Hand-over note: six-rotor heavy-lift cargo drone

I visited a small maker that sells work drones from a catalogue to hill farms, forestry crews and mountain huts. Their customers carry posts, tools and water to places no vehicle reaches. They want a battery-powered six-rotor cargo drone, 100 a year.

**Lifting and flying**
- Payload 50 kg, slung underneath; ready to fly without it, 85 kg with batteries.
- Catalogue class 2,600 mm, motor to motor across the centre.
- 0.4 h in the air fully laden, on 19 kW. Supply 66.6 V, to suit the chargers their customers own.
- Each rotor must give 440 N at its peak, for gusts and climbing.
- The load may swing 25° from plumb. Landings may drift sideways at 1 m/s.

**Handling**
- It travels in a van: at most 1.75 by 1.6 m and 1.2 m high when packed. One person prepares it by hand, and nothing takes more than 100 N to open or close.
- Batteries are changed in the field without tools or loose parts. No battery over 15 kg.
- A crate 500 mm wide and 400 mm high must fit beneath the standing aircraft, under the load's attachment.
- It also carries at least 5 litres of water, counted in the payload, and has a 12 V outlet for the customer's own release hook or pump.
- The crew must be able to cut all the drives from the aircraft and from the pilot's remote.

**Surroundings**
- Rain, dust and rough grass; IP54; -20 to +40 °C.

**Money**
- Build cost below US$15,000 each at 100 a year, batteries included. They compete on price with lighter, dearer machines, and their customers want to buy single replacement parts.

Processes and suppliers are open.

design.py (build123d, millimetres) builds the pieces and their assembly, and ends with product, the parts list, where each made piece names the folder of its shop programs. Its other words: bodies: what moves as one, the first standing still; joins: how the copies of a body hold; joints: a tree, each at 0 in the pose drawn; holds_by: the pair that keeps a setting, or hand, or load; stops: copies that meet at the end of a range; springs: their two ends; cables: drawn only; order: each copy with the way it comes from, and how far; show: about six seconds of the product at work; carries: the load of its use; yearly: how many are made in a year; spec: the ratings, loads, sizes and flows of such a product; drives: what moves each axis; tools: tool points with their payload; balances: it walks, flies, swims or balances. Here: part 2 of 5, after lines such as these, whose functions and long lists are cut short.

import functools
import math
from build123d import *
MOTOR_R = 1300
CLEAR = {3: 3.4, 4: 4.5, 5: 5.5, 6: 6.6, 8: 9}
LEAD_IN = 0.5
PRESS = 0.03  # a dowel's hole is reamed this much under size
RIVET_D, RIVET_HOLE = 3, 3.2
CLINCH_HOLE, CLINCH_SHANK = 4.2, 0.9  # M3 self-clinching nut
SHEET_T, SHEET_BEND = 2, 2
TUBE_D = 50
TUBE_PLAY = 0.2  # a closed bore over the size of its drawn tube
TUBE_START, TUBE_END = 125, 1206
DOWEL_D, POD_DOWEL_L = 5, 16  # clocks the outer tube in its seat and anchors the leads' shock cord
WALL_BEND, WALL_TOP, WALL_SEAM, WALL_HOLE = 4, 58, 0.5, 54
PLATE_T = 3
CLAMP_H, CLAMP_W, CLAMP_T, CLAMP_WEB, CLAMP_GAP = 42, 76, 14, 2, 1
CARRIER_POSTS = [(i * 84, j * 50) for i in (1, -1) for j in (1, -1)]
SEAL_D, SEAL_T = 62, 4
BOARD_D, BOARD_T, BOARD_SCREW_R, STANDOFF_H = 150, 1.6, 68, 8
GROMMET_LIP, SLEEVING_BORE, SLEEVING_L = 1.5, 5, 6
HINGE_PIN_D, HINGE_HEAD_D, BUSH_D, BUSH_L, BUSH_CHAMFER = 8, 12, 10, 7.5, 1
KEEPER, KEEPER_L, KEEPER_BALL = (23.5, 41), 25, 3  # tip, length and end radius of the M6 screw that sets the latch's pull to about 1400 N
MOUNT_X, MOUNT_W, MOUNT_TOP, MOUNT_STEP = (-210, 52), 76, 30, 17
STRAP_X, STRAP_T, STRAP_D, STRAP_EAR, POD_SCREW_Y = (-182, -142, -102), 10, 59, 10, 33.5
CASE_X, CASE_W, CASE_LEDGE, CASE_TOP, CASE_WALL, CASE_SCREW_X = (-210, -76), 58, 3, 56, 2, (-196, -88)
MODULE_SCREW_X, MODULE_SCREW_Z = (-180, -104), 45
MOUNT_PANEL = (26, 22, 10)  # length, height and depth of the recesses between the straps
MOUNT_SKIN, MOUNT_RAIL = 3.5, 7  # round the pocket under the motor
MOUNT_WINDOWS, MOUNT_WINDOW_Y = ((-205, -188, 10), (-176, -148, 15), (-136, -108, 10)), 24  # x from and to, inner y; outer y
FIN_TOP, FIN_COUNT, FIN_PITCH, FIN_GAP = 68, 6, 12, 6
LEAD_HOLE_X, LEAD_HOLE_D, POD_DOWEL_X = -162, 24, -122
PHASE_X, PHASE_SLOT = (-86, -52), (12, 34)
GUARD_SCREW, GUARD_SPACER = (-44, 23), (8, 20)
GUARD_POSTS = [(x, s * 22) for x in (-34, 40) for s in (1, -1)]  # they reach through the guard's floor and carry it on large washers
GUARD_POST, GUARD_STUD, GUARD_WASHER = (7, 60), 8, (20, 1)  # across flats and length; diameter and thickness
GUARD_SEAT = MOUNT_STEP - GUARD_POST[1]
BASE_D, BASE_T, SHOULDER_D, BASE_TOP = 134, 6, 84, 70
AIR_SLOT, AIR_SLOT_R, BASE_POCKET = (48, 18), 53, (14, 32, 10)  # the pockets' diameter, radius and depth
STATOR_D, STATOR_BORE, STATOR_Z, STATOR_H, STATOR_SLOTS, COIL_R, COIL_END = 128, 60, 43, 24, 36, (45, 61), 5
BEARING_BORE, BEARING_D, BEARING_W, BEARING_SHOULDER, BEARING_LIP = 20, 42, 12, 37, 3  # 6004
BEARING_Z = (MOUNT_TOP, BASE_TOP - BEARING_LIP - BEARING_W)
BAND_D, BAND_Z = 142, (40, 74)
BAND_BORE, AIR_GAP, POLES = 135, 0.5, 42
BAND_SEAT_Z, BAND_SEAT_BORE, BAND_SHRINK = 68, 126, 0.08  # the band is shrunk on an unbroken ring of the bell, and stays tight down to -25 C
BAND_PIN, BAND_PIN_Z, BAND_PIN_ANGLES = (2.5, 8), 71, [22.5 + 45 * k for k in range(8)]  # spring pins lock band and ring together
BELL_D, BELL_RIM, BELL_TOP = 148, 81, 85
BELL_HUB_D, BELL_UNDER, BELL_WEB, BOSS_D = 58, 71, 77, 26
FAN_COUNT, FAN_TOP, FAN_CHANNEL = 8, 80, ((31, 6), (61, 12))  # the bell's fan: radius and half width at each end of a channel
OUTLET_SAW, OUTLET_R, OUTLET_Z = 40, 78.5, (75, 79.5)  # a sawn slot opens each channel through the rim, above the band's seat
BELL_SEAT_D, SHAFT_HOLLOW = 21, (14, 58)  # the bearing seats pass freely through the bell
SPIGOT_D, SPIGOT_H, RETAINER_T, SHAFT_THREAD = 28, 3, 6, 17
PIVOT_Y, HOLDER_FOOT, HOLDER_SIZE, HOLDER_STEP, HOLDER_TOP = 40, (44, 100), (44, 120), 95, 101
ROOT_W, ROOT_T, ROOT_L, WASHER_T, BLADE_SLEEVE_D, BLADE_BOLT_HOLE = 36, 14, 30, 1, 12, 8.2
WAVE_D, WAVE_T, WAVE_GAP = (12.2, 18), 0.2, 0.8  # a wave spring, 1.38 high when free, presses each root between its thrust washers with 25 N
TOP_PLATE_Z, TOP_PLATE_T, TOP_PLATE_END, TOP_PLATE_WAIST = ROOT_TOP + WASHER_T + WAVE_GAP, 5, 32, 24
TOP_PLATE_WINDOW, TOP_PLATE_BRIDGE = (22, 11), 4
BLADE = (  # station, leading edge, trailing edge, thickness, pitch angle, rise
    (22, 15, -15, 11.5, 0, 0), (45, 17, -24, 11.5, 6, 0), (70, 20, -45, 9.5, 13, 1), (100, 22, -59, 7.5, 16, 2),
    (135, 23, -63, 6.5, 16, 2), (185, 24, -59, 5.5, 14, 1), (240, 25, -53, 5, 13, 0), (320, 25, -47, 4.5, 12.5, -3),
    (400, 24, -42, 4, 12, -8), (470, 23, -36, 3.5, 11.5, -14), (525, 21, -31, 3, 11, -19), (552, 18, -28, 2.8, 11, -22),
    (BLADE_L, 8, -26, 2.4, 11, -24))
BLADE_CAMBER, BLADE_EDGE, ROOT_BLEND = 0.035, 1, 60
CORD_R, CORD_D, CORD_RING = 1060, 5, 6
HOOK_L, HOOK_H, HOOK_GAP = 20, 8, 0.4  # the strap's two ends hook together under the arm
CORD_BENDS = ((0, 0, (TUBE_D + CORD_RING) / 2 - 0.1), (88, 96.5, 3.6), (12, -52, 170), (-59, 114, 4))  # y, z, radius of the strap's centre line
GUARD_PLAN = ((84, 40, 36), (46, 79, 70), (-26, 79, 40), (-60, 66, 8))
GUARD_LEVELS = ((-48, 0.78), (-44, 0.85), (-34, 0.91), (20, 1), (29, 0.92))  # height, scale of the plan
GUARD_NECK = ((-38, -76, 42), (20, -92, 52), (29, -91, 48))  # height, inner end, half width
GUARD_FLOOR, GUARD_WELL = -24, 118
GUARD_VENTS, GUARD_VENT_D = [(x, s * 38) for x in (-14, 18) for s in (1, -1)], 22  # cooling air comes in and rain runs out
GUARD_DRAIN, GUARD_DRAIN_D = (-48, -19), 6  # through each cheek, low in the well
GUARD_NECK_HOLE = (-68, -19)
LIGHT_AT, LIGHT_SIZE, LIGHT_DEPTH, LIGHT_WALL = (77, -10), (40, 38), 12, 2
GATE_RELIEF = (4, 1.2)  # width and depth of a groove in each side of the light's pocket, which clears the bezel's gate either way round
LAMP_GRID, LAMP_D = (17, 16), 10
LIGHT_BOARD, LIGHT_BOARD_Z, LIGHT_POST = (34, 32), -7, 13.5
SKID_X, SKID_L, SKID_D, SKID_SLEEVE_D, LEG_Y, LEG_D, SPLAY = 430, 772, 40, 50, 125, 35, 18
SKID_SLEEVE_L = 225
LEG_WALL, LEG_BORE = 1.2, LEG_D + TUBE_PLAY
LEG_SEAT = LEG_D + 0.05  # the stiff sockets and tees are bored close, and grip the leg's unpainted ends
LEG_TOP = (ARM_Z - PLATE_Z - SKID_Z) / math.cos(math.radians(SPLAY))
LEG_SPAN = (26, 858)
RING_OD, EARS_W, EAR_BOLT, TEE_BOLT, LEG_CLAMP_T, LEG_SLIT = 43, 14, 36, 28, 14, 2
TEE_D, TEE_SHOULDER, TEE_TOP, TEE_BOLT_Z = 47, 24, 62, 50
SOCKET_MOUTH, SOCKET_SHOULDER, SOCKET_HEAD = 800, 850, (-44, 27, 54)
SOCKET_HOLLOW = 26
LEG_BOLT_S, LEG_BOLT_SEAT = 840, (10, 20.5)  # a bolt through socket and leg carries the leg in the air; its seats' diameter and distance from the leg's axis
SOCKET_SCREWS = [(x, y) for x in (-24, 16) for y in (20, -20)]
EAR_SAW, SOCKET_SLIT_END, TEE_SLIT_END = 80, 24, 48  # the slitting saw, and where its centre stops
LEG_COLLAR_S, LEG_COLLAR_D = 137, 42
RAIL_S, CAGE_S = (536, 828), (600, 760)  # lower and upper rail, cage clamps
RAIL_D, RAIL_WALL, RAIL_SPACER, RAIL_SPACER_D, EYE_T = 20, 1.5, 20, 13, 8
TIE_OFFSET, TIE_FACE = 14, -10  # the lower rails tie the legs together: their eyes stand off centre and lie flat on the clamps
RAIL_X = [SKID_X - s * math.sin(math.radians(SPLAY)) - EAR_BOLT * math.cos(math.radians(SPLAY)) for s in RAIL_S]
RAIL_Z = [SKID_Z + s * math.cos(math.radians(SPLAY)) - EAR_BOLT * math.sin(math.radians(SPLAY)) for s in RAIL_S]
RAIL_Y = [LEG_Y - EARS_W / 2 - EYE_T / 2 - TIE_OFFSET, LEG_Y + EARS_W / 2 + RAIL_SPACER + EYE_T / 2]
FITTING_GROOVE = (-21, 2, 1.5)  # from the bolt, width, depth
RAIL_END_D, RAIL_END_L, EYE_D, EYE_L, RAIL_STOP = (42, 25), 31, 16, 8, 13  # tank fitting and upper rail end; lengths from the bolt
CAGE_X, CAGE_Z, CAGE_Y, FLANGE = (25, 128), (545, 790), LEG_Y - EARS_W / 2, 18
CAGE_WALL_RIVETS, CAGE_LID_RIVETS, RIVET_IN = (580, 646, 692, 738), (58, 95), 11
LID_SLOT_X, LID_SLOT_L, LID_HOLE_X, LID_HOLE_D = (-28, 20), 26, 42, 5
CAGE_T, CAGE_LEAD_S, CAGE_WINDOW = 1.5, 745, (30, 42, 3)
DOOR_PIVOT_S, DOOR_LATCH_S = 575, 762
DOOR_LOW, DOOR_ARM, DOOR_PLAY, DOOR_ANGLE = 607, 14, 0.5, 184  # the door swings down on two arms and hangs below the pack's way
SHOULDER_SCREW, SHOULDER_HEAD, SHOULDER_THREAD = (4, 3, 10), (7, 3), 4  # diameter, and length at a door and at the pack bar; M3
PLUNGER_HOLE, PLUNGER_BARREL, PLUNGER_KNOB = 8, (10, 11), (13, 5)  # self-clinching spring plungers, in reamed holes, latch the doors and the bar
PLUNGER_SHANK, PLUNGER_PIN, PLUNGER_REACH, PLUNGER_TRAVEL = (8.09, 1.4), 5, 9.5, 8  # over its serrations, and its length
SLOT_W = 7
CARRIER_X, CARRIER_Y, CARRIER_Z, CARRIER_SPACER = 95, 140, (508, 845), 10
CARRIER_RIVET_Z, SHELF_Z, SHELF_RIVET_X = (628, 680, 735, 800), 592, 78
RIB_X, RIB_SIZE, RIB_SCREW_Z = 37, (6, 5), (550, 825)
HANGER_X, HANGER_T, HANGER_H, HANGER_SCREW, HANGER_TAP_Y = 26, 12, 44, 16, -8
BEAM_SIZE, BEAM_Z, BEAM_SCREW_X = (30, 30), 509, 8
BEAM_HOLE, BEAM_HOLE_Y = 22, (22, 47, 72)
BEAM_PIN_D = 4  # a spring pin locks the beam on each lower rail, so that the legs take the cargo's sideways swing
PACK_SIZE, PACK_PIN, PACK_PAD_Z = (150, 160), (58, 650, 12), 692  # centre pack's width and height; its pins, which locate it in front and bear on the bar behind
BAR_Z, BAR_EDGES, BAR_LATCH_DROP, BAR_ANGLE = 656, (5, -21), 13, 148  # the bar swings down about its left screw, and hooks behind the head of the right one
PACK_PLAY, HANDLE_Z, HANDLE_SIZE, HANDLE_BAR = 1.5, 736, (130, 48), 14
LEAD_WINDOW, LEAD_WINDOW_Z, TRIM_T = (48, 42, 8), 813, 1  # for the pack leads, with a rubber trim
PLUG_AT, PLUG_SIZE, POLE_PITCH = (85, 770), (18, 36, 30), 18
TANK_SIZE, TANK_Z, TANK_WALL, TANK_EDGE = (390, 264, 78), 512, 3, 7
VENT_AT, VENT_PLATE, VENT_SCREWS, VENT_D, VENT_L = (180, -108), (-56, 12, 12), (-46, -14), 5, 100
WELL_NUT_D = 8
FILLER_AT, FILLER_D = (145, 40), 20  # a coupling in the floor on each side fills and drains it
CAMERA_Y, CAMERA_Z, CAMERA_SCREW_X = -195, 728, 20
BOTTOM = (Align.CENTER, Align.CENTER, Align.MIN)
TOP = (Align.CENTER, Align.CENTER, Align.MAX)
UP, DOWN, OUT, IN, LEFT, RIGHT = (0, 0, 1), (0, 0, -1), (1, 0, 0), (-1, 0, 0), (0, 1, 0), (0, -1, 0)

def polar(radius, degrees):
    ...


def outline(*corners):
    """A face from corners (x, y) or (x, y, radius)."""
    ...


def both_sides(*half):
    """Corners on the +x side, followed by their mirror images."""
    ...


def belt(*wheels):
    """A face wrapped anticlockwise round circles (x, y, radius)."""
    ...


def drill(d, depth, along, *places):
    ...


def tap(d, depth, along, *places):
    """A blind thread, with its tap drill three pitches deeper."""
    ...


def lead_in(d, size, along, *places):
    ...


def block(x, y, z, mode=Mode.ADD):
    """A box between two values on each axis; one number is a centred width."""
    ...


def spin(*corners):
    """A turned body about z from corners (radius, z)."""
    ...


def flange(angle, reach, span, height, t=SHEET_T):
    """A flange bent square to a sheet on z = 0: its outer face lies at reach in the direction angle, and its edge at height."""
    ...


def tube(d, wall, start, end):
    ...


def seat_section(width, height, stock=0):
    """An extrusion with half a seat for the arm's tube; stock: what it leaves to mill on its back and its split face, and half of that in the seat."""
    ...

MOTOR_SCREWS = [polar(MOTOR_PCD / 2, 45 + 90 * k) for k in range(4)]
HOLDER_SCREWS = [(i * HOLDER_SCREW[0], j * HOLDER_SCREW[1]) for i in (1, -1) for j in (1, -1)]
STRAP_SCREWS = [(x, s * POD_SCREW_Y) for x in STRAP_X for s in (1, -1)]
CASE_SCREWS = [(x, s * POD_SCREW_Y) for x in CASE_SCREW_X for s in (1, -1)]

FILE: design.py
def make_motor_mount():
    with BuildPart() as mount:
        extrude(Plane.YZ.offset(MOUNT_X[0]) * seat_section(MOUNT_W, MOUNT_TOP), amount=MOUNT_X[1] - MOUNT_X[0])
        block((TUBE_END - MOTOR_R, MOUNT_X[1]), MOUNT_W, (0, MOUNT_STEP), Mode.SUBTRACT)
        with BuildSketch():
            Circle(BEARING_SHOULDER / 2)
            with Locations((LEAD_HOLE_X, 0)):
                Circle(LEAD_HOLE_D / 2)
            with Locations(*[(x, 0) for x in PHASE_X]):
                SlotOverall(PHASE_SLOT[1], PHASE_SLOT[0], rotation=90)
            for x0, x1, y in MOUNT_WINDOWS:
                with Locations(*[((x0 + x1) / 2, s * (y + MOUNT_WINDOW_Y) / 2) for s in (1, -1)]):
                    RectangleRounded(x1 - x0, MOUNT_WINDOW_Y - y, 4.2)
        extrude(amount=MOUNT_TOP, mode=Mode.SUBTRACT)
        with BuildSketch():
            bay, boss, screw_x = MOUNT_W / 2 - MOUNT_RAIL, MOTOR_SCREWS[0][1] - 7, MOTOR_SCREWS[0][0]
            side = [(CASE_X[1], bay, 5.2), (GUARD_SCREW[0] - 6, bay, 5.2), (GUARD_SCREW[0] - 6, boss, 4), (8 - screw_x, boss, 4), (8 - screw_x, bay, 5.2),
                    (screw_x - 8, bay, 5.2), (screw_x - 8, boss, 4), (MOUNT_X[1] - 5, boss, 5.2)]
            add(outline(*[(x, -y, r) for x, y, r in side], *reversed(side)))
        extrude(amount=MOUNT_TOP - MOUNT_SKIN, mode=Mode.SUBTRACT)
        for s in (1, -1):
            with BuildSketch(Plane.XZ.offset(s * MOUNT_W / 2)):
                with Locations(*[((a + b) / 2, MOUNT_TOP / 2) for a, b in zip(STRAP_X, STRAP_X[1:])]):
                    RectangleRounded(*MOUNT_PANEL[:2], 5.2)
            extrude(amount=-s * MOUNT_PANEL[2], mode=Mode.SUBTRACT)
        drill(DOWEL_D - PRESS, MOUNT_TOP, UP, (POD_DOWEL_X, 0, 0))
        drill(CLEAR[6], MOUNT_TOP, UP, *[(*at, 0) for at in MOTOR_SCREWS])
        drill(4, MOUNT_TOP, UP, *[(*at, 0) for at in GUARD_POSTS])
        tap(4, 12, UP, *[(*at, CLAMP_GAP / 2) for at in STRAP_SCREWS])
        tap(4, 9, DOWN, *[(*at, MOUNT_TOP) for at in CASE_SCREWS])
        for s in (1, -1):
            tap(4, 12, (0, -s, 0), (GUARD_SCREW[0], s * MOUNT_W / 2, GUARD_SCREW[1]))
    return mount.part


def make_tube_strap():
    with BuildPart() as strap:
        with BuildSketch(Plane.YZ):
            Circle(STRAP_D / 2)
            add(outline(*both_sides((MOUNT_W / 2, -STRAP_EAR, 1), (MOUNT_W / 2, 0))))
            fillet([v for v in vertices() if abs(v.Y + STRAP_EAR) < 0.01 and abs(v.X) < STRAP_D / 2], 2.2)
            Circle(TUBE_D / 2, mode=Mode.SUBTRACT)
            with Locations((0, -CLAMP_GAP / 2)):
                Rectangle(MOUNT_W + 2, STRAP_D, align=(Align.CENTER, Align.MIN), mode=Mode.SUBTRACT)
        extrude(amount=STRAP_T / 2, both=True)
        drill(CLEAR[4], STRAP_EAR + 2, DOWN, (0, POD_SCREW_Y, 0), (0, -POD_SCREW_Y, 0))
    return strap.part


def make_controller_case():
    middle, length = sum(CASE_X) / 2, CASE_X[1] - CASE_X[0]
    with BuildPart() as case:
        for width, top in ((MOUNT_W, MOUNT_TOP + CASE_LEDGE), (CASE_W, FIN_TOP)):
            with BuildSketch(Plane.XY.offset(MOUNT_TOP)):
                with Locations((middle, 0)):
                    RectangleRounded(length, width, 5)
            extrude(amount=top - MOUNT_TOP)
        for k in range(1, FIN_COUNT + 1):
            x = CASE_X[0] + k * FIN_PITCH
            block((x - FIN_GAP, x if k < FIN_COUNT else CASE_X[1]), MOUNT_W, (CASE_TOP, FIN_TOP), Mode.SUBTRACT)
        with BuildSketch(Plane.XY.offset(MOUNT_TOP)):
            with Locations((middle, 0)):
                RectangleRounded(length - 2 * CASE_WALL, CASE_W - 2 * CASE_WALL, 5.5)
        extrude(amount=CASE_TOP - CASE_WALL - MOUNT_TOP, mode=Mode.SUBTRACT)
        drill(CLEAR[4], CASE_LEDGE, UP, *[(*at, MOUNT_TOP) for at in CASE_SCREWS])
        drill(CLEAR[3], CASE_W, LEFT, *[(x, -CASE_W / 2, MODULE_SCREW_Z) for x in MODULE_SCREW_X])
    return case.part


def make_motor_base():
    z, seat, hub, lip = MOUNT_TOP, BEARING_D / 2 - 0.005, STATOR_BORE / 2 - 0.02, BASE_TOP - BEARING_LIP  # seat M7
    with BuildPart() as base:
        spin((seat + LEAD_IN, z), (BASE_D / 2 - 1, z), (BASE_D / 2, z + 1), (BASE_D / 2, z + BASE_T), (SHOULDER_D / 2, z + BASE_T),
             (SHOULDER_D / 2, STATOR_Z), (hub, STATOR_Z), (hub, BASE_TOP - 1), (hub - 1, BASE_TOP), (BEARING_SHOULDER / 2, BASE_TOP),
             (BEARING_SHOULDER / 2, lip), (seat, lip), (seat, z + LEAD_IN))
        drill(6, STATOR_Z - z, UP, *[(*at, z) for at in MOTOR_SCREWS])
        with BuildSketch(Plane.XY.offset(z)):
            with PolarLocations(AIR_SLOT_R, 6):
                SlotOverall(*AIR_SLOT, rotation=90)  # cooling air; the phase leads use the inner one
        extrude(amount=BASE_T, mode=Mode.SUBTRACT)
        drill(BASE_POCKET[0], BASE_POCKET[2], UP, *[(*polar(BASE_POCKET[1], 90 * k), z) for k in range(4)])
    return base.part


def make_bearing_spacer(bore=BEARING_SHOULDER, outside=BEARING_D - 0.2):
    r, length = outside / 2, BEARING_Z[1] - BEARING_Z[0] - BEARING_W
    with BuildPart() as spacer:
        spin((bore / 2, 0), (r - 0.3, 0), (r, 0.3), (r, length - 0.3), (r - 0.3, length), (bore / 2, length))
    return spacer.part


def make_shaft_spacer():
    """As long as the outer rings' spacer: the retainer clamps the inner rings through it, not through the balls."""
    return make_bearing_spacer(BEARING_BORE + 0.2, BOSS_D)


def band_pin_holes():
    for a in BAND_PIN_ANGLES:
        drill(BAND_PIN[0], BAND_PIN[1] + 2, (*polar(-1, a), 0), (*polar(BAND_D / 2 + 1, a), BAND_PIN_Z))


def make_motor_bell():
    """Its underside is a centrifugal fan: it draws air up through the stator and throws it out through the rim."""
    bore, seat, boss = BELL_SEAT_D / 2 - 0.02, (BAND_BORE + BAND_SHRINK) / 2, BASE_TOP - BEARING_LIP
    with BuildPart() as bell:
        spin((bore, boss), (BOSS_D / 2, boss), (BOSS_D / 2, BELL_UNDER), (BELL_HUB_D / 2, BELL_UNDER), (BELL_HUB_D / 2, BELL_WEB), (BAND_SEAT_BORE / 2, BELL_WEB),
             (BAND_SEAT_BORE / 2, BAND_SEAT_Z), (seat - LEAD_IN, BAND_SEAT_Z), (seat, BAND_SEAT_Z + LEAD_IN), (seat, BAND_Z[1]), (BELL_D / 2 - 1, BAND_Z[1]),
             (BELL_D / 2 - 1, OUTLET_Z[0]), (BELL_D / 2, OUTLET_Z[0] + 1), (BELL_D / 2, BELL_RIM - 1), (BELL_D / 2 - 1, BELL_RIM), (HOLDER_FOOT[1] / 2 + 2, BELL_TOP),
             (bore + LEAD_IN, BELL_TOP), (bore, BELL_TOP - LEAD_IN))
        with BuildSketch(Plane.XY.offset(BELL_WEB)):
            (near, narrow), (far, wide) = FAN_CHANNEL
            with PolarLocations(0, FAN_COUNT):
                add(outline((near, -narrow, 4.2), (far, -wide, 4.2), (far, wide, 4.2), (near, narrow, 4.2)))
        extrude(amount=FAN_TOP - BELL_WEB, mode=Mode.SUBTRACT)
        with BuildSketch(Plane.XY.offset(OUTLET_Z[0])):
            with PolarLocations(OUTLET_R, FAN_COUNT):
                Circle(OUTLET_SAW / 2)
        extrude(amount=OUTLET_Z[1] - OUTLET_Z[0], mode=Mode.SUBTRACT)
        band_pin_holes()
        drill(6, BELL_TOP - BELL_UNDER, UP, *[(*at, BELL_UNDER) for at in HOLDER_SCREWS])
    return bell.part


def make_motor_shaft():
    r, head, foot = BEARING_BORE / 2 + 0.003, SPIGOT_D / 2 - 0.03, MOUNT_TOP + 0.6  # seat k5; short of the bearing's face, so that the retainer clamps
    seat, step, top = BELL_SEAT_D / 2 + 0.005, BASE_TOP - BEARING_LIP + 0.5, BELL_TOP + SPIGOT_H
    with BuildPart() as shaft:
        spin((0, foot), (r - LEAD_IN, foot), (r, foot + LEAD_IN), (r, step), (seat, step + 1), (seat, BELL_TOP), (head, BELL_TOP), (head, top - LEAD_IN),
             (head - LEAD_IN, top), (0, top))
        tap(8, SHAFT_THREAD, UP, (0, 0, foot))
        drill(SHAFT_HOLLOW[0], top - SHAFT_HOLLOW[1], DOWN, (0, 0, top))
    return shaft.part


def make_retainer():
    with BuildPart() as retainer:
        spin((CLEAR[8] / 2, 0), (BOSS_D / 2, 0), (BOSS_D / 2, RETAINER_T - LEAD_IN), (BOSS_D / 2 - LEAD_IN, RETAINER_T), (CLEAR[8] / 2, RETAINER_T))
    return retainer.part


def make_blade_holder():
    with BuildPart() as holder:
        with BuildSketch(Plane.XY.offset(BELL_TOP)):
            RectangleRounded(*HOLDER_FOOT, 16)
        extrude(amount=HOLDER_STEP - BELL_TOP)
        with BuildSketch(Plane.XY.offset(HOLDER_STEP)):
            SlotOverall(HOLDER_SIZE[1], HOLDER_SIZE[0], rotation=90)
        extrude(amount=HOLDER_TOP - HOLDER_STEP)
        drill(SPIGOT_D, SPIGOT_H + 0.5, UP, (0, 0, BELL_TOP))
        drill(CLEAR[6], HOLDER_TOP - BELL_TOP, UP, *[(*at, BELL_TOP) for at in HOLDER_SCREWS])
        drill(8, HOLDER_TOP - BELL_TOP, UP, *[(0, s * PIVOT_Y, BELL_TOP) for s in (1, -1)])
    return holder.part


def make_blade_plate():
    end, waist = TOP_PLATE_END / 2, TOP_PLATE_WAIST / 2
    with BuildPart() as plate:
        with BuildSketch():
            add(outline(*both_sides((end, -PIVOT_Y - end, end - 1), (end, 12 - PIVOT_Y, 10), (waist, -16, 10), (waist, 16, 10),
                                    (end, PIVOT_Y - 12, 10), (end, PIVOT_Y + end, end - 1))))
            with GridLocations(0, TOP_PLATE_WINDOW[0] + TOP_PLATE_BRIDGE, 1, 2):
                SlotOverall(*TOP_PLATE_WINDOW, rotation=90, mode=Mode.SUBTRACT)
            with Locations((0, PIVOT_Y), (0, -PIVOT_Y)):
                Circle(8.4 / 2, mode=Mode.SUBTRACT)
        extrude(amount=TOP_PLATE_T)
    return plate.part


def make_blade_sleeve():
    r, length = BLADE_SLEEVE_D / 2 - 0.1, TOP_PLATE_Z - HOLDER_TOP  # it takes the bolt's pull; only the wave washer loads the root
    with BuildPart() as sleeve:
        spin((BLADE_BOLT_HOLE / 2, 0), (r - 0.3, 0), (r, 0.3), (r, length - 0.3), (r - 0.3, length), (BLADE_BOLT_HOLE / 2, length))
    return sleeve.part


def blade_point(row, u, side=0):
    """A point of a blade section, u from the leading edge to the trailing edge: on the camber line, or on its upper (1) or lower (-1) face."""
    station, lead, trail, thick, pitch, rise = row
    y = lead + (trail - lead) * u
    half = 1.3 * (thick - BLADE_EDGE / 2) * math.sqrt(u) * (1 - u) + BLADE_EDGE / 2 * math.sqrt(u)
    return Vector(station, y, rise + y * math.tan(math.radians(pitch)) + 4 * BLADE_CAMBER * (lead - trail) * u * (1 - u) + side * half)


def blade_section(row):
    steps = [k / 8 for k in range(-8, 9)]
    skin = Edge.make_spline([blade_point(row, t * t, math.copysign(1, t)) for t in steps], parameters=steps)
    return Wire([skin, Edge.make_line(skin @ 1, skin @ 0)])


@functools.cache
def make_blade_ccw():
    """About its pivot, pointing along x. A propeller maker's carbon blade: its fibres run from the tip round a bushed eye."""
    r = ROOT_W / 2
    with BuildPart() as blade:
        add(Solid.make_loft([blade_section(row) for row in BLADE]))
        with BuildSketch():
            add(outline((-r, -r, r - 0.1), (ROOT_L, -r, 1), (ROOT_L, r, 1), (-r, r, r - 0.1)))
        extrude(amount=ROOT_T / 2, both=True, taper=1)
        with BuildSketch(Plane.YZ.offset(ROOT_L - 2)):
            RectangleRounded(ROOT_W - 0.5, ROOT_T - 0.1, 2)
        with BuildSketch(Plane.YZ.offset(ROOT_BLEND)):
            with Locations((-3, 1.5)):
                RectangleRounded(ROOT_W / 2, ROOT_T / 2 - 1, 2)
        loft(ruled=True)
        drill(BLADE_SLEEVE_D, ROOT_T, UP, (0, 0, -ROOT_T / 2))
    return blade.part


def make_blade_cw():
    with BuildPart() as blade:
        add(mirror(make_blade_ccw(), Plane.XZ, mode=Mode.PRIVATE))
    return blade.part


def make_blade_strap():
    """A loop over the folded blades, and an open band round the arm whose ends hook together."""
    loop, under = Wire((Plane.YZ * belt(*CORD_BENDS)).edges().sort_by(Axis.Z)[1:]), -TUBE_D / 2 - 1
    with BuildPart() as strap:
        with BuildSketch(Plane(origin=loop @ 0, z_dir=loop % 0)):
            Circle(CORD_D / 2)
        sweep(path=loop)
        Torus(CORD_BENDS[0][2], CORD_RING / 2, rotation=(0, 90, 0))
        block(CORD_D, HOOK_L, (under, under - HOOK_H))
        block(2 * CORD_RING, HOOK_GAP, (0, -TUBE_D), Mode.SUBTRACT)
    return strap.part


@functools.cache
def guard_body():
    """The outside of the foam guard."""
    with BuildPart() as body:
        for z, f in GUARD_LEVELS:
            with BuildSketch(Plane.XY.offset(z)):
                side = [(x * f, y * f, r * f) for x, y, r in GUARD_PLAN]
                add(outline(*side, *[(x, -y, r) for x, y, r in reversed(side)]))
        loft(ruled=True)
        for z, x, y in GUARD_NECK:
            with BuildSketch(Plane.XY.offset(z)):
                add(outline((x, y, 6), (x, -y, 6), (-30, -y), (-30, y)))
        loft(ruled=True)
        floor = GUARD_LEVELS[0][0]
        extrude(Plane.XZ * outline((-26, floor - 1), (-16, floor + 7, 6), (24, floor + 7, 6), (36, floor - 1)), amount=90, both=True, mode=Mode.SUBTRACT)
        with Locations(*[(*at, GUARD_SEAT) for at in GUARD_POSTS]):
            Cone(GUARD_WASHER[0] / 2 + 1, GUARD_WASHER[0] / 2 + 0.5, GUARD_SEAT - floor + 1, align=TOP, mode=Mode.SUBTRACT)
    return body.part


def guard_room():
    """What the guard leaves free for the mount, its posts and the leads, and the way of the air to the motor's base."""
    with BuildPart() as room:
        for x0, x1, half, floor in ((-100, -30, MOUNT_W / 2, MOUNT_STEP), (-99, -40, 22, -8), (20, MOUNT_X[1] + 2, MOUNT_W / 2 + 1, MOUNT_STEP - 1)):
            with BuildSketch(Plane.XY.offset(floor)):
                add(outline((x0, -half, 4), (x1, -half, 4), (x1, half, 4), (x0, half, 4)))
            extrude(amount=MOUNT_TOP + 5 - floor, taper=-1)
        with BuildSketch(Plane.XY.offset(GUARD_FLOOR)):
            Circle(GUARD_WELL / 2)
        extrude(amount=MOUNT_TOP + 5 - GUARD_FLOOR, taper=-1)
        with Locations(*[(*at, GUARD_FLOOR) for at in GUARD_VENTS]):
            Cone(GUARD_VENT_D / 2, GUARD_VENT_D / 2 + 0.5, GUARD_FLOOR - GUARD_LEVELS[0][0] + 2, align=TOP)
        with Locations(*[(*at, GUARD_FLOOR) for at in GUARD_POSTS]):
            Cone(GUARD_POST[0] / 2 + 0.6, GUARD_POST[0] / 2 + 1, GUARD_FLOOR - GUARD_SEAT + 2, align=TOP)
    return room.part


def light_pocket():
    with BuildPart() as pocket:
        for x, size in ((LIGHT_AT[0] - LIGHT_DEPTH, (LIGHT_SIZE[0] - 1, LIGHT_SIZE[1] - 1)), (45, (20, 20))):
            with BuildSketch(Plane.YZ.offset(x)):
                with Locations((0, LIGHT_AT[1])):
                    RectangleRounded(*size, 5)
            extrude(amount=90 - x, taper=-1)
        with BuildSketch(Plane.YZ.offset(LIGHT_AT[0] - LIGHT_DEPTH)):
            with Locations((0, LIGHT_AT[1])):
                SlotOverall(LIGHT_SIZE[0] + 2 * GATE_RELIEF[1], GATE_RELIEF[0])
        extrude(amount=90 - LIGHT_AT[0] + LIGHT_DEPTH, taper=-1)
    return pocket.part


def make_pod_guard():
    with BuildPart() as guard:
        add(guard_body())
        add(guard_room(), mode=Mode.SUBTRACT)
        add(light_pocket(), mode=Mode.SUBTRACT)
        for s in (1, -1):
            drill(GUARD_SPACER[0] - 0.3, 60, (0, s, 0), (GUARD_SCREW[0], s * 30, GUARD_SCREW[1]))
            drill(GUARD_DRAIN_D, 60, (0, s, 0), *[(x, s * 20, z) for x, z in (GUARD_DRAIN, GUARD_NECK_HOLE)])
    return guard.part


def bezel_body():
    with BuildPart() as body:
        with BuildSketch():
            RectangleRounded(*LIGHT_SIZE, 5)
        extrude(amount=-LIGHT_DEPTH, taper=-1)
    return body.part

def bezel_room():
    with BuildPart() as room:
        with BuildSketch(Plane.XY.offset(-LIGHT_WALL)):
            RectangleRounded(LIGHT_SIZE[0] - 2 * LIGHT_WALL, LIGHT_SIZE[1] - 2 * LIGHT_WALL, 3)
        extrude(amount=LIGHT_WALL - LIGHT_DEPTH, taper=-1)
        with Locations(*[(s * LIGHT_POST, 0, -LIGHT_WALL) for s in (1, -1)]):
            Cone(2.3, 2.4, -LIGHT_WALL - LIGHT_BOARD_Z, align=TOP, mode=Mode.SUBTRACT)
        fillet(room.edges().group_by(Axis.Z)[-1], 0.5)
        with Locations(*[(s * LIGHT_POST, 0, LIGHT_BOARD_Z) for s in (1, -1)]):
            Cylinder(0.85, 5.8, align=BOTTOM)
        fillet(room.edges().group_by(Axis.Z)[-1], 0.5)
        with GridLocations(*LAMP_GRID, 2, 2):
            Cylinder(LAMP_D / 2, LIGHT_WALL, align=TOP)
    return room.part


def make_light_bezel():
    """Its face is z = 0."""
    with BuildPart() as bezel:
        add(bezel_body())
        add(bezel_room(), mode=Mode.SUBTRACT)
    return bezel.part


def make_light_board():
    with BuildPart() as board:
        with BuildSketch():
            RectangleRounded(*LIGHT_BOARD, 3)
            with GridLocations(2 * LIGHT_POST, 0, 2, 1):
                Circle(1.2, mode=Mode.SUBTRACT)
        extrude(amount=BOARD_T)
    return board.part


# Landing gear

def eared_ring(bolt):
    """A ring round a leg, with a pair of ears toward +x for a bolt at that distance."""
    with BuildSketch() as ring:
        Circle(RING_OD / 2)
        add(outline((0, -EARS_W / 2), (bolt + 7, -EARS_W / 2, 2), (bolt + 7, EARS_W / 2, 2), (0, EARS_W / 2)))
        fillet([v for v in vertices() if abs(abs(v.Y) - EARS_W / 2) < 0.01 and 0 < v.X < RING_OD / 2], 5.2)
    return ring.sketch


def leg_bore(d, mouth, floor):
    way = math.copysign(1, floor - mouth)
    drill(d, abs(floor - mouth), (0, 0, way), (0, 0, mouth))
    lead_in(d, LEAD_IN, (0, 0, way), (0, 0, mouth))


def sawn_slit(side, start, end):
    x = side * (LEG_D / 2 - 4 + EAR_SAW / 2)
    extrude(Plane.XZ * belt((x, start, EAR_SAW / 2), (x, end, EAR_SAW / 2)), amount=LEG_SLIT / 2, both=True, mode=Mode.SUBTRACT)


def make_leg():
    with BuildPart() as leg:
        tube(LEG_D, LEG_WALL, *LEG_SPAN)
        drill(CLEAR[5], LEG_D + 2, LEFT, (0, -LEG_D / 2 - 1, LEG_BOLT_S))
    return leg.part


def make_leg_clamp():
    with BuildPart() as clamp:
        extrude(eared_ring(EAR_BOLT), amount=LEG_CLAMP_T / 2, both=True)
        leg_bore(LEG_BORE, LEG_CLAMP_T / 2, -LEG_CLAMP_T / 2)
        block((0, EAR_BOLT + 8), LEG_SLIT, LEG_CLAMP_T, Mode.SUBTRACT)
        drill(CLEAR[5], EARS_W, LEFT, (EAR_BOLT, -EARS_W / 2, 0))
    return clamp.part


def make_leg_socket():
    """In the leg's frame, from the socket's mouth; the slanted face lies on the hub's lower plate."""
    (x0, x1, width), shoulder = SOCKET_HEAD, SOCKET_SHOULDER - SOCKET_MOUTH
    seat = Pos(0, 0, LEG_TOP - SOCKET_MOUTH) * Rot(0, SPLAY, 0)
    with BuildPart() as socket:
        extrude(Rot(0, 0, 180) * eared_ring(EAR_BOLT), amount=shoulder)
        with BuildSketch(Plane.XY.offset(shoulder)):
            add(outline((x0, -width / 2, 6), (x1, -width / 2, 6), (x1, width / 2, 6), (x0, width / 2, 6)))
        extrude(amount=50)
        split(bisect_by=Plane(seat), keep=Keep.BOTTOM)
        leg_bore(LEG_SEAT, 0, LEG_SPAN[1] - SOCKET_MOUTH)
        drill(SOCKET_HOLLOW, LEG_TOP, UP, (0, 0, 0))
        sawn_slit(-1, -40, SOCKET_SLIT_END)
        drill(CLEAR[5], RING_OD + 2, LEFT, (0, -RING_OD / 2 - 1, LEG_BOLT_S - SOCKET_MOUTH))
        for s in (1, -1):
            drill(LEG_BOLT_SEAT[0], 5, (0, s, 0), (0, s * LEG_BOLT_SEAT[1], LEG_BOLT_S - SOCKET_MOUTH))
        drill(CLEAR[5], EARS_W, LEFT, (-EAR_BOLT, -EARS_W / 2, RAIL_S[1] - SOCKET_MOUTH))
        tap(5, 12, -Plane(seat).z_dir, *[(seat * Pos(x, y)).position for x, y in SOCKET_SCREWS])
    return socket.part


def make_skid_tee():
    """In the leg's frame; the skid's axis is y."""
    r = TEE_D / 2
    with BuildPart() as tee:
        with BuildSketch(Plane.XZ):
            add(outline((-r, -r, r - 0.1), (r, -r, r - 0.1), (r, 12, 8), (TEE_BOLT + 8, TEE_SHOULDER - 3), (TEE_BOLT + 8, TEE_SHOULDER), (-r, TEE_SHOULDER)))
        extrude(amount=RING_OD / 2 + 0.5, both=True)
        extrude(Plane.XY.offset(TEE_SHOULDER) * eared_ring(TEE_BOLT), amount=TEE_TOP - TEE_SHOULDER)
        drill(SKID_D + TUBE_PLAY, RING_OD + 2, LEFT, (0, -RING_OD / 2 - 1, 0))
        leg_bore(LEG_SEAT, TEE_TOP, LEG_SPAN[0])
        sawn_slit(1, TEE_TOP + 40, TEE_SLIT_END)
        drill(CLEAR[5], EARS_W, LEFT, (TEE_BOLT, -EARS_W / 2, TEE_BOLT_Z))
    return tee.part


def make_leg_collar():
    r, bore, half = LEG_COLLAR_D / 2, LEG_BORE / 2 + 0.05, LEG_CLAMP_T / 2
    with BuildPart() as collar:
        spin((bore, -half), (r - 1, -half), (r, 1 - half), (r, half - 1), (r - 1, half), (bore + LEAD_IN, half), (bore, half - LEAD_IN))
        drill(3, r + 1, LEFT, (0, 0, 0))
    return collar.part


def make_skid():
    with BuildPart() as skid:
        tube(SKID_D, LEG_WALL, -SKID_L / 2, SKID_L / 2)
    return skid.part


def make_skid_sleeve(length=SKID_SLEEVE_L):
    with BuildPart() as sleeve:
        tube(SKID_SLEEVE_D, (SKID_SLEEVE_D - SKID_D) / 2, -length / 2, length / 2)
    return sleeve.part


def make_middle_sleeve():
    return make_skid_sleeve(2 * LEG_Y - RING_OD - 17)


def make_lower_rail(level=0):
    with BuildPart() as rail:
        tube(RAIL_D, RAIL_WALL, RAIL_STOP + 0.5 - RAIL_X[level], RAIL_X[level] - RAIL_STOP - 0.5)
        if level == 0:
            drill(BEAM_PIN_D, RAIL_D, OUT, (-RAIL_D / 2, 0, 0))
    return rail.part


def make_upper_rail():
    return make_lower_rail(1)


def make_tank_fitting():
    """A socket for a lower rail along z, and an eye about y that stands off centre."""
    r, bore, face, (groove, width, depth) = RAIL_END_D[0] / 2, RAIL_D / 2 + 0.05, TIE_FACE, FITTING_GROOVE
    with BuildPart() as end:
        spin((0, face), (r, face), (r, groove + width), (r - depth, groove + width), (r - depth, groove), (r, groove), (r, 1 - RAIL_END_L), (r - 1, -RAIL_END_L),
             (bore + LEAD_IN, -RAIL_END_L), (bore, LEAD_IN - RAIL_END_L), (bore, -RAIL_STOP), (0, -RAIL_STOP))
        with BuildSketch(Plane.XY.offset(face)):
            with Locations((0, TIE_OFFSET)):
                RectangleRounded(EYE_D, EYE_T, 1)
        extrude(amount=EYE_L - face)
        drill(CLEAR[5], r, LEFT, (0, 0, 0))
    return end.part


def make_rail_end():
    """A socket for an upper rail along z, and a flat eye about y."""
    r, bore = RAIL_END_D[1] / 2, RAIL_D / 2 + 0.05
    cone = r - EYE_D / 2
    with BuildPart() as end:
        spin((0, EYE_L), (EYE_D / 2 - 2, EYE_L), (EYE_D / 2, EYE_L - 2), (EYE_D / 2, -EYE_L), (r - cone + 1, -EYE_L), (r, 1 - EYE_L - cone), (r, 1 - RAIL_END_L),
             (r - 1, -RAIL_END_L), (bore + LEAD_IN, -RAIL_END_L), (bore, LEAD_IN - RAIL_END_L), (bore, -RAIL_STOP), (0, -RAIL_STOP))
        for s in (1, -1):
            block(EYE_D + 2, (s * EYE_T / 2, s * EYE_D), (1 - EYE_L, EYE_L), Mode.SUBTRACT)
        drill(CLEAR[5], EYE_D, LEFT, (0, -EYE_D / 2, 0))
    return end.part



CAGE_W, CAGE_H = CAGE_X[1] - CAGE_X[0], CAGE_Z[1] - CAGE_Z[0]
CAGE_MID = (sum(CAGE_X) / 2, sum(CAGE_Z) / 2)
CAGE_RIVETS = [(CAGE_X[0] + RIVET_IN, z) for z in CAGE_WALL_RIVETS] + [(x, z) for x in CAGE_LID_RIVETS for z in (CAGE_Z[0] + RIVET_IN, CAGE_Z[1] - RIVET_IN)]
DOOR_X = CAGE_X[1] - RIVET_IN
CAGE_INSIDE = CAGE_Y - CAGE_T
DOOR_Y = CAGE_INSIDE - DOOR_PLAY
BEND_ZONE = SHEET_T + SHEET_BEND


def make_cage_end():
    with BuildPart() as end:
        with BuildSketch():
            with Locations(CAGE_MID):
                RectangleRounded(CAGE_W, CAGE_H, 6)
                with GridLocations(36, 23, 2, 8):
                    SlotOverall(26, SLOT_W + 1, mode=Mode.SUBTRACT)
            for d, places in ((RIVET_HOLE, CAGE_RIVETS), (SHOULDER_SCREW[0] + 0.2, [(DOOR_X, DOOR_PIVOT_S)]), (PLUNGER_HOLE, [(DOOR_X, DOOR_LATCH_S)]),
                              (CLEAR[5], [(EAR_BOLT, s) for s in CAGE_S])):
                with Locations(*places):
                    Circle(d / 2, mode=Mode.SUBTRACT)
        extrude(amount=CAGE_T)
    return end.part


def cage_panel(ends, flange_ends, slots, holes, reach=CAGE_INSIDE):
    """A slotted panel whose flanges lie along the cage's end plates; y runs from end to end."""
    with BuildPart() as panel:
        with BuildSketch():
            with Locations((sum(ends) / 2, 0)):
                Rectangle(ends[1] - ends[0], 2 * (reach - CAGE_T - SHEET_BEND))
            for x, y, length, height in slots:
                with Locations((x, y)):
                    RectangleRounded(length, height, CAGE_WINDOW[2], mode=Mode.SUBTRACT)
        extrude(amount=CAGE_T)
        flange(90, reach, (-flange_ends[1], -flange_ends[0]), FLANGE, CAGE_T)
        flange(270, reach, flange_ends, FLANGE, CAGE_T)
        for d, x in holes:
            drill(d, 2 * CAGE_Y, LEFT, (x, -CAGE_Y, RIVET_IN))
    return panel.part


def make_cage_lid():
    half, lip = CAGE_W / 2 - CAGE_T - 0.5, CAGE_W / 2 - FLANGE - 2
    slots = [(x, j * 16, LID_SLOT_L, SLOT_W) for x in LID_SLOT_X for j in range(-6, 7)]
    with BuildPart() as lid:
        add(cage_panel((-half, half), (-lip, lip), slots, [(RIVET_HOLE, x - CAGE_MID[0]) for x in CAGE_LID_RIVETS]))
        drill(LID_HOLE_D, CAGE_T, UP, *[(LID_HOLE_X, j * 42, 0) for j in range(-2, 3)])
    return lid.part


def make_cage_wall():
    half = CAGE_H / 2
    slots = [(i * 56 - 28, j * 24, 44, SLOT_W) for i in (-1, 0, 1) for j in range(-4, 5)]
    slots += [(CAGE_LEAD_S - CAGE_MID[1], j * PLUG_AT[0], *CAGE_WINDOW[:2]) for j in (1, -1)]
    holes = [(CLEAR[5], s - CAGE_MID[1]) for s in CAGE_S] + [(RIVET_HOLE, s - CAGE_MID[1]) for s in CAGE_WALL_RIVETS]
    return cage_panel((-half, half), (4 - half, half - 4), slots, holes)


def make_cage_door():
    """Its x runs up from the pivot; each flange goes on as an arm to there."""
    low, high = DOOR_LOW - DOOR_PIVOT_S, CAGE_Z[1] - DOOR_PIVOT_S
    slots = [((low + high) / 2 + i * 56, j * 24, 44, SLOT_W) for i in (-1, 0, 1) for j in range(-4, 5)]
    with BuildPart() as door:
        add(cage_panel((low, high), (low, high - 4), slots, [(PLUNGER_PIN + 0.5, DOOR_LATCH_S - DOOR_PIVOT_S)], DOOR_Y))
        with BuildSketch(Plane.XZ.offset(DOOR_Y - CAGE_T), Plane.XZ.offset(-DOOR_Y)):
            with Locations((low / 2, RIVET_IN)):
                SlotCenterToCenter(low, DOOR_ARM)
        extrude(amount=CAGE_T)
        drill(CLINCH_HOLE, 2 * CAGE_Y, LEFT, (0, -CAGE_Y, RIVET_IN))
    return door.part


CARRIER_INSIDE = CARRIER_Y - SHEET_T
CARRIER_RIVETS = [(s * (CARRIER_X - RIVET_IN), z) for s in (1, -1) for z in CARRIER_RIVET_Z]
SHELF_RIVETS = [(s * SHELF_RIVET_X, SHELF_Z + SHEET_T - RIVET_IN) for s in (1, -1)]
BEAM_SCREWS = [(s * BEAM_SCREW_X, BEAM_Z + BEAM_SIZE[1] / 2) for s in (1, -1)]
HANGER_SCREWS = [(i * HANGER_X, RAIL_Z[1] + j * HANGER_SCREW) for i in (1, -1) for j in (1, -1)]
RIB_SCREWS = [(s * RIB_X, z) for s in (1, -1) for z in RIB_SCREW_Z]
BAR_SCREWS = [(s * (CARRIER_X - RIVET_IN), BAR_Z) for s in (1, -1)]
BAR_LATCH = (BAR_SCREWS[0][0], BAR_Z - BAR_LATCH_DROP)
PACK_Z = SHELF_Z + SHEET_T


def carrier_plate():
    with BuildSketch() as plate:
        add(outline(*both_sides((CARRIER_X, CARRIER_Z[0], 6), (CARRIER_X, CARRIER_Z[1], 3))))
        for d, places in ((RIVET_HOLE, CARRIER_RIVETS + SHELF_RIVETS), (CLEAR[5], BEAM_SCREWS), (CLEAR[4], HANGER_SCREWS)):
            with Locations(*places):
                Circle(d / 2, mode=Mode.SUBTRACT)
        with Locations(*[(0, z) for z in (546, 566)]):
            SlotOverall(34, SLOT_W, mode=Mode.SUBTRACT)
        with Locations(*[(s * 62, z) for s in (1, -1) for z in (526, 546, 564)]):
            SlotOverall(22, SLOT_W, mode=Mode.SUBTRACT)
    return plate.sketch


def make_carrier_front():
    with BuildPart() as front:
        with BuildSketch():
            add(carrier_plate())
            with Locations(*[(0, z) for z in (608, 632, 656, 680)]):
                SlotOverall(34, SLOT_W, mode=Mode.SUBTRACT)
            with Locations(*[(s * 60, z) for s in (1, -1) for z in (618, 676, 704)]):
                SlotOverall(24, SLOT_W, mode=Mode.SUBTRACT)
            with Locations(*[(s * 59, z) for s in (1, -1) for z in (764, 826)]):
                SlotOverall(32, 18, mode=Mode.SUBTRACT)
            for d, places in ((CLEAR[3], RIB_SCREWS), (PACK_PIN[2] + 1, [(s * PACK_PIN[0], PACK_PIN[1]) for s in (1, -1)])):
                with Locations(*places):
                    Circle(d / 2, mode=Mode.SUBTRACT)
        extrude(amount=SHEET_T)
    return front.part


def make_carrier_back():
    with BuildPart() as back:
        with BuildSketch():
            add(carrier_plate())
            with Locations((0, PACK_Z + PACK_SIZE[1] / 2)):
                RectangleRounded(PACK_SIZE[0] + 2 * PACK_PLAY, PACK_SIZE[1] + 2 * PACK_PLAY, 4, mode=Mode.SUBTRACT)  # the centre pack slides in here
            for d, places in ((SHOULDER_SCREW[0] + 0.2, BAR_SCREWS), (PLUNGER_PIN + 0.5, [BAR_LATCH])):
                with Locations(*places):
                    Circle(d / 2, mode=Mode.SUBTRACT)
        extrude(amount=SHEET_T)
    return back.part


PLUG_SCREWS = [(i * PLUG_AT[0] + j * 12, PLUG_AT[1] + PLUG_SIZE[2] / 2 - 8) for i in (1, -1) for j in (1, -1)]


def make_carrier_side():
    """Its outer face is z = 0; y is the height above the floor."""
    low, high = PACK_Z + 1, CARRIER_Z[1] - BEND_ZONE
    with BuildPart() as side:
        with BuildSketch():
            add(outline(*both_sides((CARRIER_INSIDE - BEND_ZONE, low), (CARRIER_INSIDE - BEND_ZONE, high))))
            with Locations((0, 690)):
                with GridLocations(62, 24, 4, 6):
                    SlotOverall(46, SLOT_W + 3, mode=Mode.SUBTRACT)
            with Locations(*[(s * PLUG_AT[0], LEAD_WINDOW_Z) for s in (1, -1)]):
                RectangleRounded(*LEAD_WINDOW, mode=Mode.SUBTRACT)
            with Locations(*PLUG_SCREWS):
                Circle(CLEAR[4] / 2, mode=Mode.SUBTRACT)
        extrude(amount=SHEET_T)
        flange(0, CARRIER_INSIDE, (low, high - 22), FLANGE)
        flange(180, CARRIER_INSIDE, (22 - high, -low), FLANGE)
        flange(90, CARRIER_Z[1], (-62, 62), FLANGE + 3)
        drill(RIVET_HOLE, 2 * CARRIER_Y, OUT, *[(-CARRIER_Y, z, RIVET_IN) for z in CARRIER_RIVET_Z])
        drill(CLINCH_HOLE, 2 * CARRIER_Y, OUT, (-CARRIER_Y, BAR_Z, RIVET_IN))
        drill(PLUNGER_PIN + 1, 2 * CARRIER_Y, OUT, (-CARRIER_Y, BAR_LATCH[1], RIVET_IN))
        drill(CLEAR[5], SHEET_T, RIGHT, *[(y, CARRIER_Z[1], CARRIER_X - x) for x, y in CARRIER_POSTS[:2]])
    return side.part


def make_pack_shelf():
    """Its upper face is z = 0, with z down."""
    with BuildPart() as shelf:
        with BuildSketch():
            Rectangle(2 * CARRIER_X, 2 * (CARRIER_INSIDE - BEND_ZONE))
            with GridLocations(64, 1, 2, 1):
                RectangleRounded(52, 110, 10, mode=Mode.SUBTRACT)
        extrude(amount=SHEET_T)
        for angle in (90, 270):
            flange(angle, CARRIER_INSIDE, (-CARRIER_X + 4, CARRIER_X - 4), FLANGE)
        drill(RIVET_HOLE, 2 * CARRIER_Y, LEFT, *[(x, -CARRIER_Y, RIVET_IN) for x, z in SHELF_RIVETS])
    return shelf.part


def make_pack_bar():
    """y runs up from its screws. Its waist keeps the hanging bar out of the pack's way."""
    (top, bottom), x, r = BAR_EDGES, BAR_SCREWS[0][0], SHOULDER_SCREW[0] / 2
    with BuildPart() as bar:
        with BuildSketch():
            add(outline(*both_sides((x + 9, bottom, 6), (x + 9, top, 3), (x - 8, top, 10), (x - 24, 0, 10))))
            with Locations((x, top - r)):
                SlotOverall(2 * top, 2 * r + 0.4, rotation=90, mode=Mode.SUBTRACT)
            for d, at in ((2 * r + 0.2, (-x, 0)), (PLUNGER_HOLE, (x, -BAR_LATCH_DROP))):
                with Locations(at):
                    Circle(d / 2, mode=Mode.SUBTRACT)
        extrude(amount=PLATE_T)
    return bar.part


def make_carrier_rib():
    with BuildPart() as bar:
        block(RIB_SIZE[0], (-RIB_SIZE[1], 0), (CARRIER_Z[0] + 4, CARRIER_Z[1]))
        drill(3, RIB_SIZE[1], RIGHT, *[(0, 0, z) for z in RIB_SCREW_Z])
    return bar.part


def make_cargo_beam():
    with BuildPart() as beam:
        Box(BEAM_SIZE[0], 2 * CARRIER_INSIDE, BEAM_SIZE[1], align=BOTTOM)
        drill(12, BEAM_SIZE[1], UP, (0, 0, 0))
        drill(RAIL_D + 0.2, BEAM_SIZE[0], OUT, *[(-BEAM_SIZE[0] / 2, s * RAIL_Y[0], RAIL_Z[0] - BEAM_Z) for s in (1, -1)])
        drill(BEAM_PIN_D, BEAM_SIZE[1], UP, *[(0, s * RAIL_Y[0], 0) for s in (1, -1)])
        drill(BEAM_HOLE, BEAM_SIZE[0], OUT, *[(-BEAM_SIZE[0] / 2, s * y, BEAM_SIZE[1] / 2) for s in (1, -1) for y in BEAM_HOLE_Y])
        for s in (1, -1):
            tap(5, 13, (0, -s, 0), *[(x, s * CARRIER_INSIDE, z - BEAM_Z) for x, z in BEAM_SCREWS])
    return beam.part


def make_rail_hanger():
    """The rail's axis is x; the foot lies on the carrier toward +y."""
    foot, half = RAIL_Y[1] - CARRIER_Y, HANGER_H / 2
    with BuildPart() as hanger:
        with BuildSketch(Plane.YZ):
            add(outline((foot, -half), (foot, half), (-2, half, 6), (-15, 8, 10), (-15, -half, 3)))
            Circle(RAIL_D / 2 + 0.05, mode=Mode.SUBTRACT)
        extrude(amount=HANGER_T / 2, both=True)
        tap(4, 8, RIGHT, *[(0, foot, s * HANGER_SCREW) for s in (1, -1)])
        tap(4, 6.5, UP, (0, HANGER_TAP_Y, -half))
    return hanger.part


def make_camera_plate():
    near = -RAIL_Y[1] + HANGER_TAP_Y
    with BuildPart() as plate:
        with BuildSketch():
            add(outline(*both_sides((56, CAMERA_Y - 24, 20), (56, CAMERA_Y + 14, 12), (HANGER_X + 7, near, 5), (HANGER_X + 7, -CARRIER_Y - 8, 3))))
            with Locations(*[(s * x, y) for s in (1, -1) for x, y in ((HANGER_X, near), (CAMERA_SCREW_X, CAMERA_Y))]):
                Circle(CLEAR[4] / 2, mode=Mode.SUBTRACT)
            with Locations((0, CAMERA_Y), (42, CAMERA_Y - 4), (-42, CAMERA_Y - 4)):
                Circle(6, mode=Mode.SUBTRACT)
        extrude(amount=PLATE_T)
    return plate.part


def is_ridge(edge, body):
    middle = edge @ 0.5
    one, other = (face.normal_at(middle) for face in body.faces() if edge in face.edges())
    return one.dot(other) < 0.9


@functools.cache
def tank_body(inset):
    """The tank, or the room in it; its floor is z = 0. Grooves take the two rails and the cargo beam."""
    (length, width, height), r = TANK_SIZE, RAIL_D / 2
    with BuildPart() as body:
        block(length - 2 * inset, width - 2 * inset, (inset, height - inset))
        for s in (1, -1):
            block(length, (s * RAIL_Y[0] - r - 5 - inset, s * RAIL_Y[0] + r + 5 + inset), (0, RAIL_Z[0] + r - TANK_Z + inset), Mode.SUBTRACT)
        block(BEAM_SIZE[0] + 12 + 2 * inset, width, (0, BEAM_Z + BEAM_SIZE[1] + 10 - TANK_Z + inset), Mode.SUBTRACT)
        fillet(body.edges().filter_by(lambda edge: edge.is_interior), TANK_EDGE + inset)
        fillet([edge for edge in body.edges() if is_ridge(edge, body.part)], TANK_EDGE - inset)
    return body.part


def make_tank():
    with BuildPart() as tank:
        add(tank_body(0))
        add(tank_body(TANK_WALL), mode=Mode.SUBTRACT)
        for s in (1, -1):
            drill(WELL_NUT_D, 2 * TANK_WALL, DOWN, *[(s * (VENT_AT[0] + x), VENT_AT[1], TANK_SIZE[2]) for x in (0, *VENT_SCREWS)])
            drill(FILLER_D, 2 * TANK_WALL, UP, (s * FILLER_AT[0], FILLER_AT[1], 0))
    return tank.part


def make_vent_plate():
    with BuildPart() as plate:
        with BuildSketch():
            with Locations(((VENT_PLATE[0] + VENT_PLATE[1]) / 2, 0)):
                RectangleRounded(VENT_PLATE[1] - VENT_PLATE[0], VENT_PLATE[2], 2)
            Circle(VENT_D / 2 + 0.1, mode=Mode.SUBTRACT)
            with Locations(*[(x, 0) for x in VENT_SCREWS]):
                Circle(CLEAR[3] / 2, mode=Mode.SUBTRACT)
        extrude(amount=PLATE_T)
    return plate.part


def make_vent_pipe():
    with BuildPart() as pipe:
        tube(VENT_D, 1, 0, VENT_L)
    return pipe.part


# Standard parts

CAP_HEAD = {3: 5.5, 4: 7, 5: 8.5, 6: 10, 8: 13}  # ISO 4762
BUTTON_HEAD = {3: 5.7, 4: 7.6, 5: 9.5}  # ISO 7380


def hex_socket(d, top, depth):
    extrude(Plane.XY.offset(top) * Face(Wire.make_polygon([polar(0.44 * d, 60 * k) for k in range(6)])), amount=-depth, mode=Mode.SUBTRACT)


@functools.cache
def make_cap_screw(d, length):
    r, tip = CAP_HEAD[d] / 2, min(0.12 * d, 0.6)
    with BuildPart() as screw:
        spin((0, -length), (d / 2 - tip, -length), (d / 2, tip - length), (d / 2, 0), (r, 0), (r, 0.9 * d), (r - 0.1 * d, d), (0, d))
        hex_socket(d, d, 0.55 * d)
    return screw.part


@functools.cache
def make_button_screw(d, length):
    r, tip, top = BUTTON_HEAD[d] / 2, 0.12 * d, 0.55 * d
    with BuildPart() as screw:
        spin((0, -length), (d / 2 - tip, -length), (d / 2, tip - length), (d / 2, 0), (r, 0), (r, 0.15 * top), (0.8 * r, 0.65 * top), (0.42 * r, top), (0, top))
        hex_socket(0.75 * d, top, 0.6 * top)
    return screw.part


@functools.cache
def make_tapping_screw(d, length):
    with BuildPart() as screw:
        spin((0, -length), (0.2, -length), (d / 2, 0.8 * d - length), (d / 2, 0), (0.95 * d, 0), (0.95 * d, 0.48 * d), (0.64 * d, 0.83 * d), (0, 0.83 * d))
        block(d, 0.2 * d, (0.4 * d, d), Mode.SUBTRACT)
        block(0.2 * d, d, (0.4 * d, d), Mode.SUBTRACT)
    return screw.part


def make_set_screw(d, length):
    with BuildPart() as screw:
        spin((0, -length), (d / 3, -length), (d / 2, d / 6 - length), (d / 2, 0), (0, 0))
        hex_socket(0.66 * d, 0, 0.4 * d)
    return screw.part


def make_shoulder_screw(length):
    """The end of its shoulder is z = 0."""
    r, (head, height) = SHOULDER_SCREW[0] / 2, SHOULDER_HEAD
    with BuildPart() as screw:
        spin((0, -SHOULDER_THREAD), (1.2, -SHOULDER_THREAD), (1.5, 0.3 - SHOULDER_THREAD), (1.5, 0), (r, 0), (r, length), (head / 2, length),
             (head / 2, length + height - 0.3), (head / 2 - 0.3, length + height), (0, length + height))
        hex_socket(2.6, length + height, 1.5)
    return screw.part


def make_keeper_screw():
    with BuildPart() as screw:
        spin((0, -KEEPER_L), (KEEPER_BALL, -KEEPER_L, KEEPER_BALL - 0.01), (KEEPER_BALL, 0), (0, 0))
        hex_socket(4, 0, 2.4)
    return screw.part


@functools.cache
def make_nut(d, flats, height, crown=0):
    with BuildPart() as nut:
        with BuildSketch():
            RegularPolygon(flats / 2, 6, major_radius=False)
        extrude(amount=height)
        Cylinder(0.46 * flats, height + crown, align=BOTTOM)
        drill(d, height + crown, UP, (0, 0, 0))
    return nut.part


@functools.cache
def make_ring(bore, outside, height):
    """A washer, spacer or bearing ring."""
    with BuildPart() as ring:
        tube(outside, (outside - bore) / 2, 0, height)
    return ring.part


@functools.cache
def make_dowel(d, length):
    with BuildPart() as dowel:
        Cylinder(d / 2, length, align=BOTTOM)
        chamfer(dowel.edges().filter_by(GeomType.CIRCLE), d / 10)
    return dowel.part


def make_spring_pin(d, length):
    r, wall = d / 2, d / 5
    with BuildPart() as pin:
        spin((r - wall, -length), (r - wall / 2, -length), (r, wall - length), (r, -wall), (r - wall / 2, 0), (r - wall, 0))
        block(0.12 * d, (-d, 0), (-length, 0), Mode.SUBTRACT)
    return pin.part


def make_wave_washer():
    """Three waves, at their working height."""
    rise = (WAVE_GAP - WAVE_T) / 2
    rims = [Edge.make_spline([(*polar(d / 2, a), rise + polar(rise, 3 * a)[0]) for a in range(0, 360, 10)], periodic=True) for d in WAVE_D]
    with BuildPart() as washer:
        extrude(Face.make_surface_from_curves(*rims), amount=WAVE_T, dir=UP)
    return washer.part


def make_guard_post():
    """Its stud stands up from z = 0."""
    flats, length = GUARD_POST
    with BuildPart() as post:
        with BuildSketch():
            RegularPolygon(flats / 2, 6, major_radius=False)
        extrude(amount=-length)
        spin((0, 0), (2, 0), (2, GUARD_STUD - 0.4), (1.6, GUARD_STUD), (0, GUARD_STUD))
        drill(4, GUARD_STUD + 2, UP, (0, 0, -length))
    return post.part


def make_rivet(grip):
    r = RIVET_D / 2
    head = [(r, 0), (2.6, 0), (2.2, 0.9), (1.2, 1.6), (0, 1.8)]
    with BuildPart() as rivet:
        spin(*[(x, -grip - z) for x, z in reversed(head)], *head)
    return rivet.part


def make_clinch_nut():
    with BuildPart() as nut:
        spin((1.5, -CLINCH_SHANK), (CLINCH_HOLE / 2, -CLINCH_SHANK), (CLINCH_HOLE / 2, 0), (3.15, 0), (3.15, 1.5), (1.5, 1.5))
    return nut.part


def make_e_clip():
    with BuildPart() as clip:
        tube(12, 3, 0, 0.7)
        block((0, 7), 5.3, 2, Mode.SUBTRACT)
    return clip.part


def make_hinge_bush():
    with BuildPart() as bush:
        spin((HINGE_PIN_D / 2, 1), (7.5, 1), (7.5, 0), (BUSH_D / 2 + 0.02, 0, 0.8), (BUSH_D / 2 + 0.02, 1 - BUSH_L), (HINGE_PIN_D / 2, 1 - BUSH_L))
    return bush.part


def make_arm_seal():
    with BuildPart() as seal:
        bore, neck = TUBE_D / 2 - 0.6, WALL_HOLE / 2 + 0.2
        spin((bore, -SHEET_T), (neck, -SHEET_T), (neck, 0), (SEAL_D / 2, 0), (SEAL_D / 2, SEAL_T, 3), (bore, SEAL_T))
    return seal.part


def make_grommet(hole):
    bore, neck, rim, top = hole / 2 - GROMMET_LIP, hole / 2 + 0.3, hole / 2 + 2, PLATE_T + GROMMET_LIP
    with BuildPart() as grommet:
        spin((bore, -GROMMET_LIP), (rim, -GROMMET_LIP), (rim, 0), (neck, 0), (neck, PLATE_T), (rim, PLATE_T), (rim, top), (bore, top))
    return grommet.part


def make_edge_trim(window, sheet):
    """A rubber channel round a window in a sheet on z = 0."""
    width, height, radius = window
    with BuildPart() as trim:
        for grow, z0, z1 in ((2, -TRIM_T, 0), (0.2, 0, sheet), (2, sheet, sheet + TRIM_T)):
            with BuildSketch(Plane.XY.offset(z0)):
                RectangleRounded(width + 2 * grow, height + 2 * grow, radius + grow)
                RectangleRounded(width - 2 * TRIM_T, height - 2 * TRIM_T, radius - TRIM_T, mode=Mode.SUBTRACT)
            extrude(amount=z1 - z0)
    return trim.part


def make_well_nut():
    """M3, drawn up: the rubber bulges behind the wall."""
    r = WELL_NUT_D / 2
    with BuildPart() as nut:
        spin((1.6, GROMMET_LIP), (5.5, GROMMET_LIP), (5.5, 0), (r + 0.3, 0), (r + 0.3, -TANK_WALL), (r + 0.8, -4.5), (r, -7), (r, -11), (1.5, -11), (1.5, -6), (1.6, -6))
    return nut.part
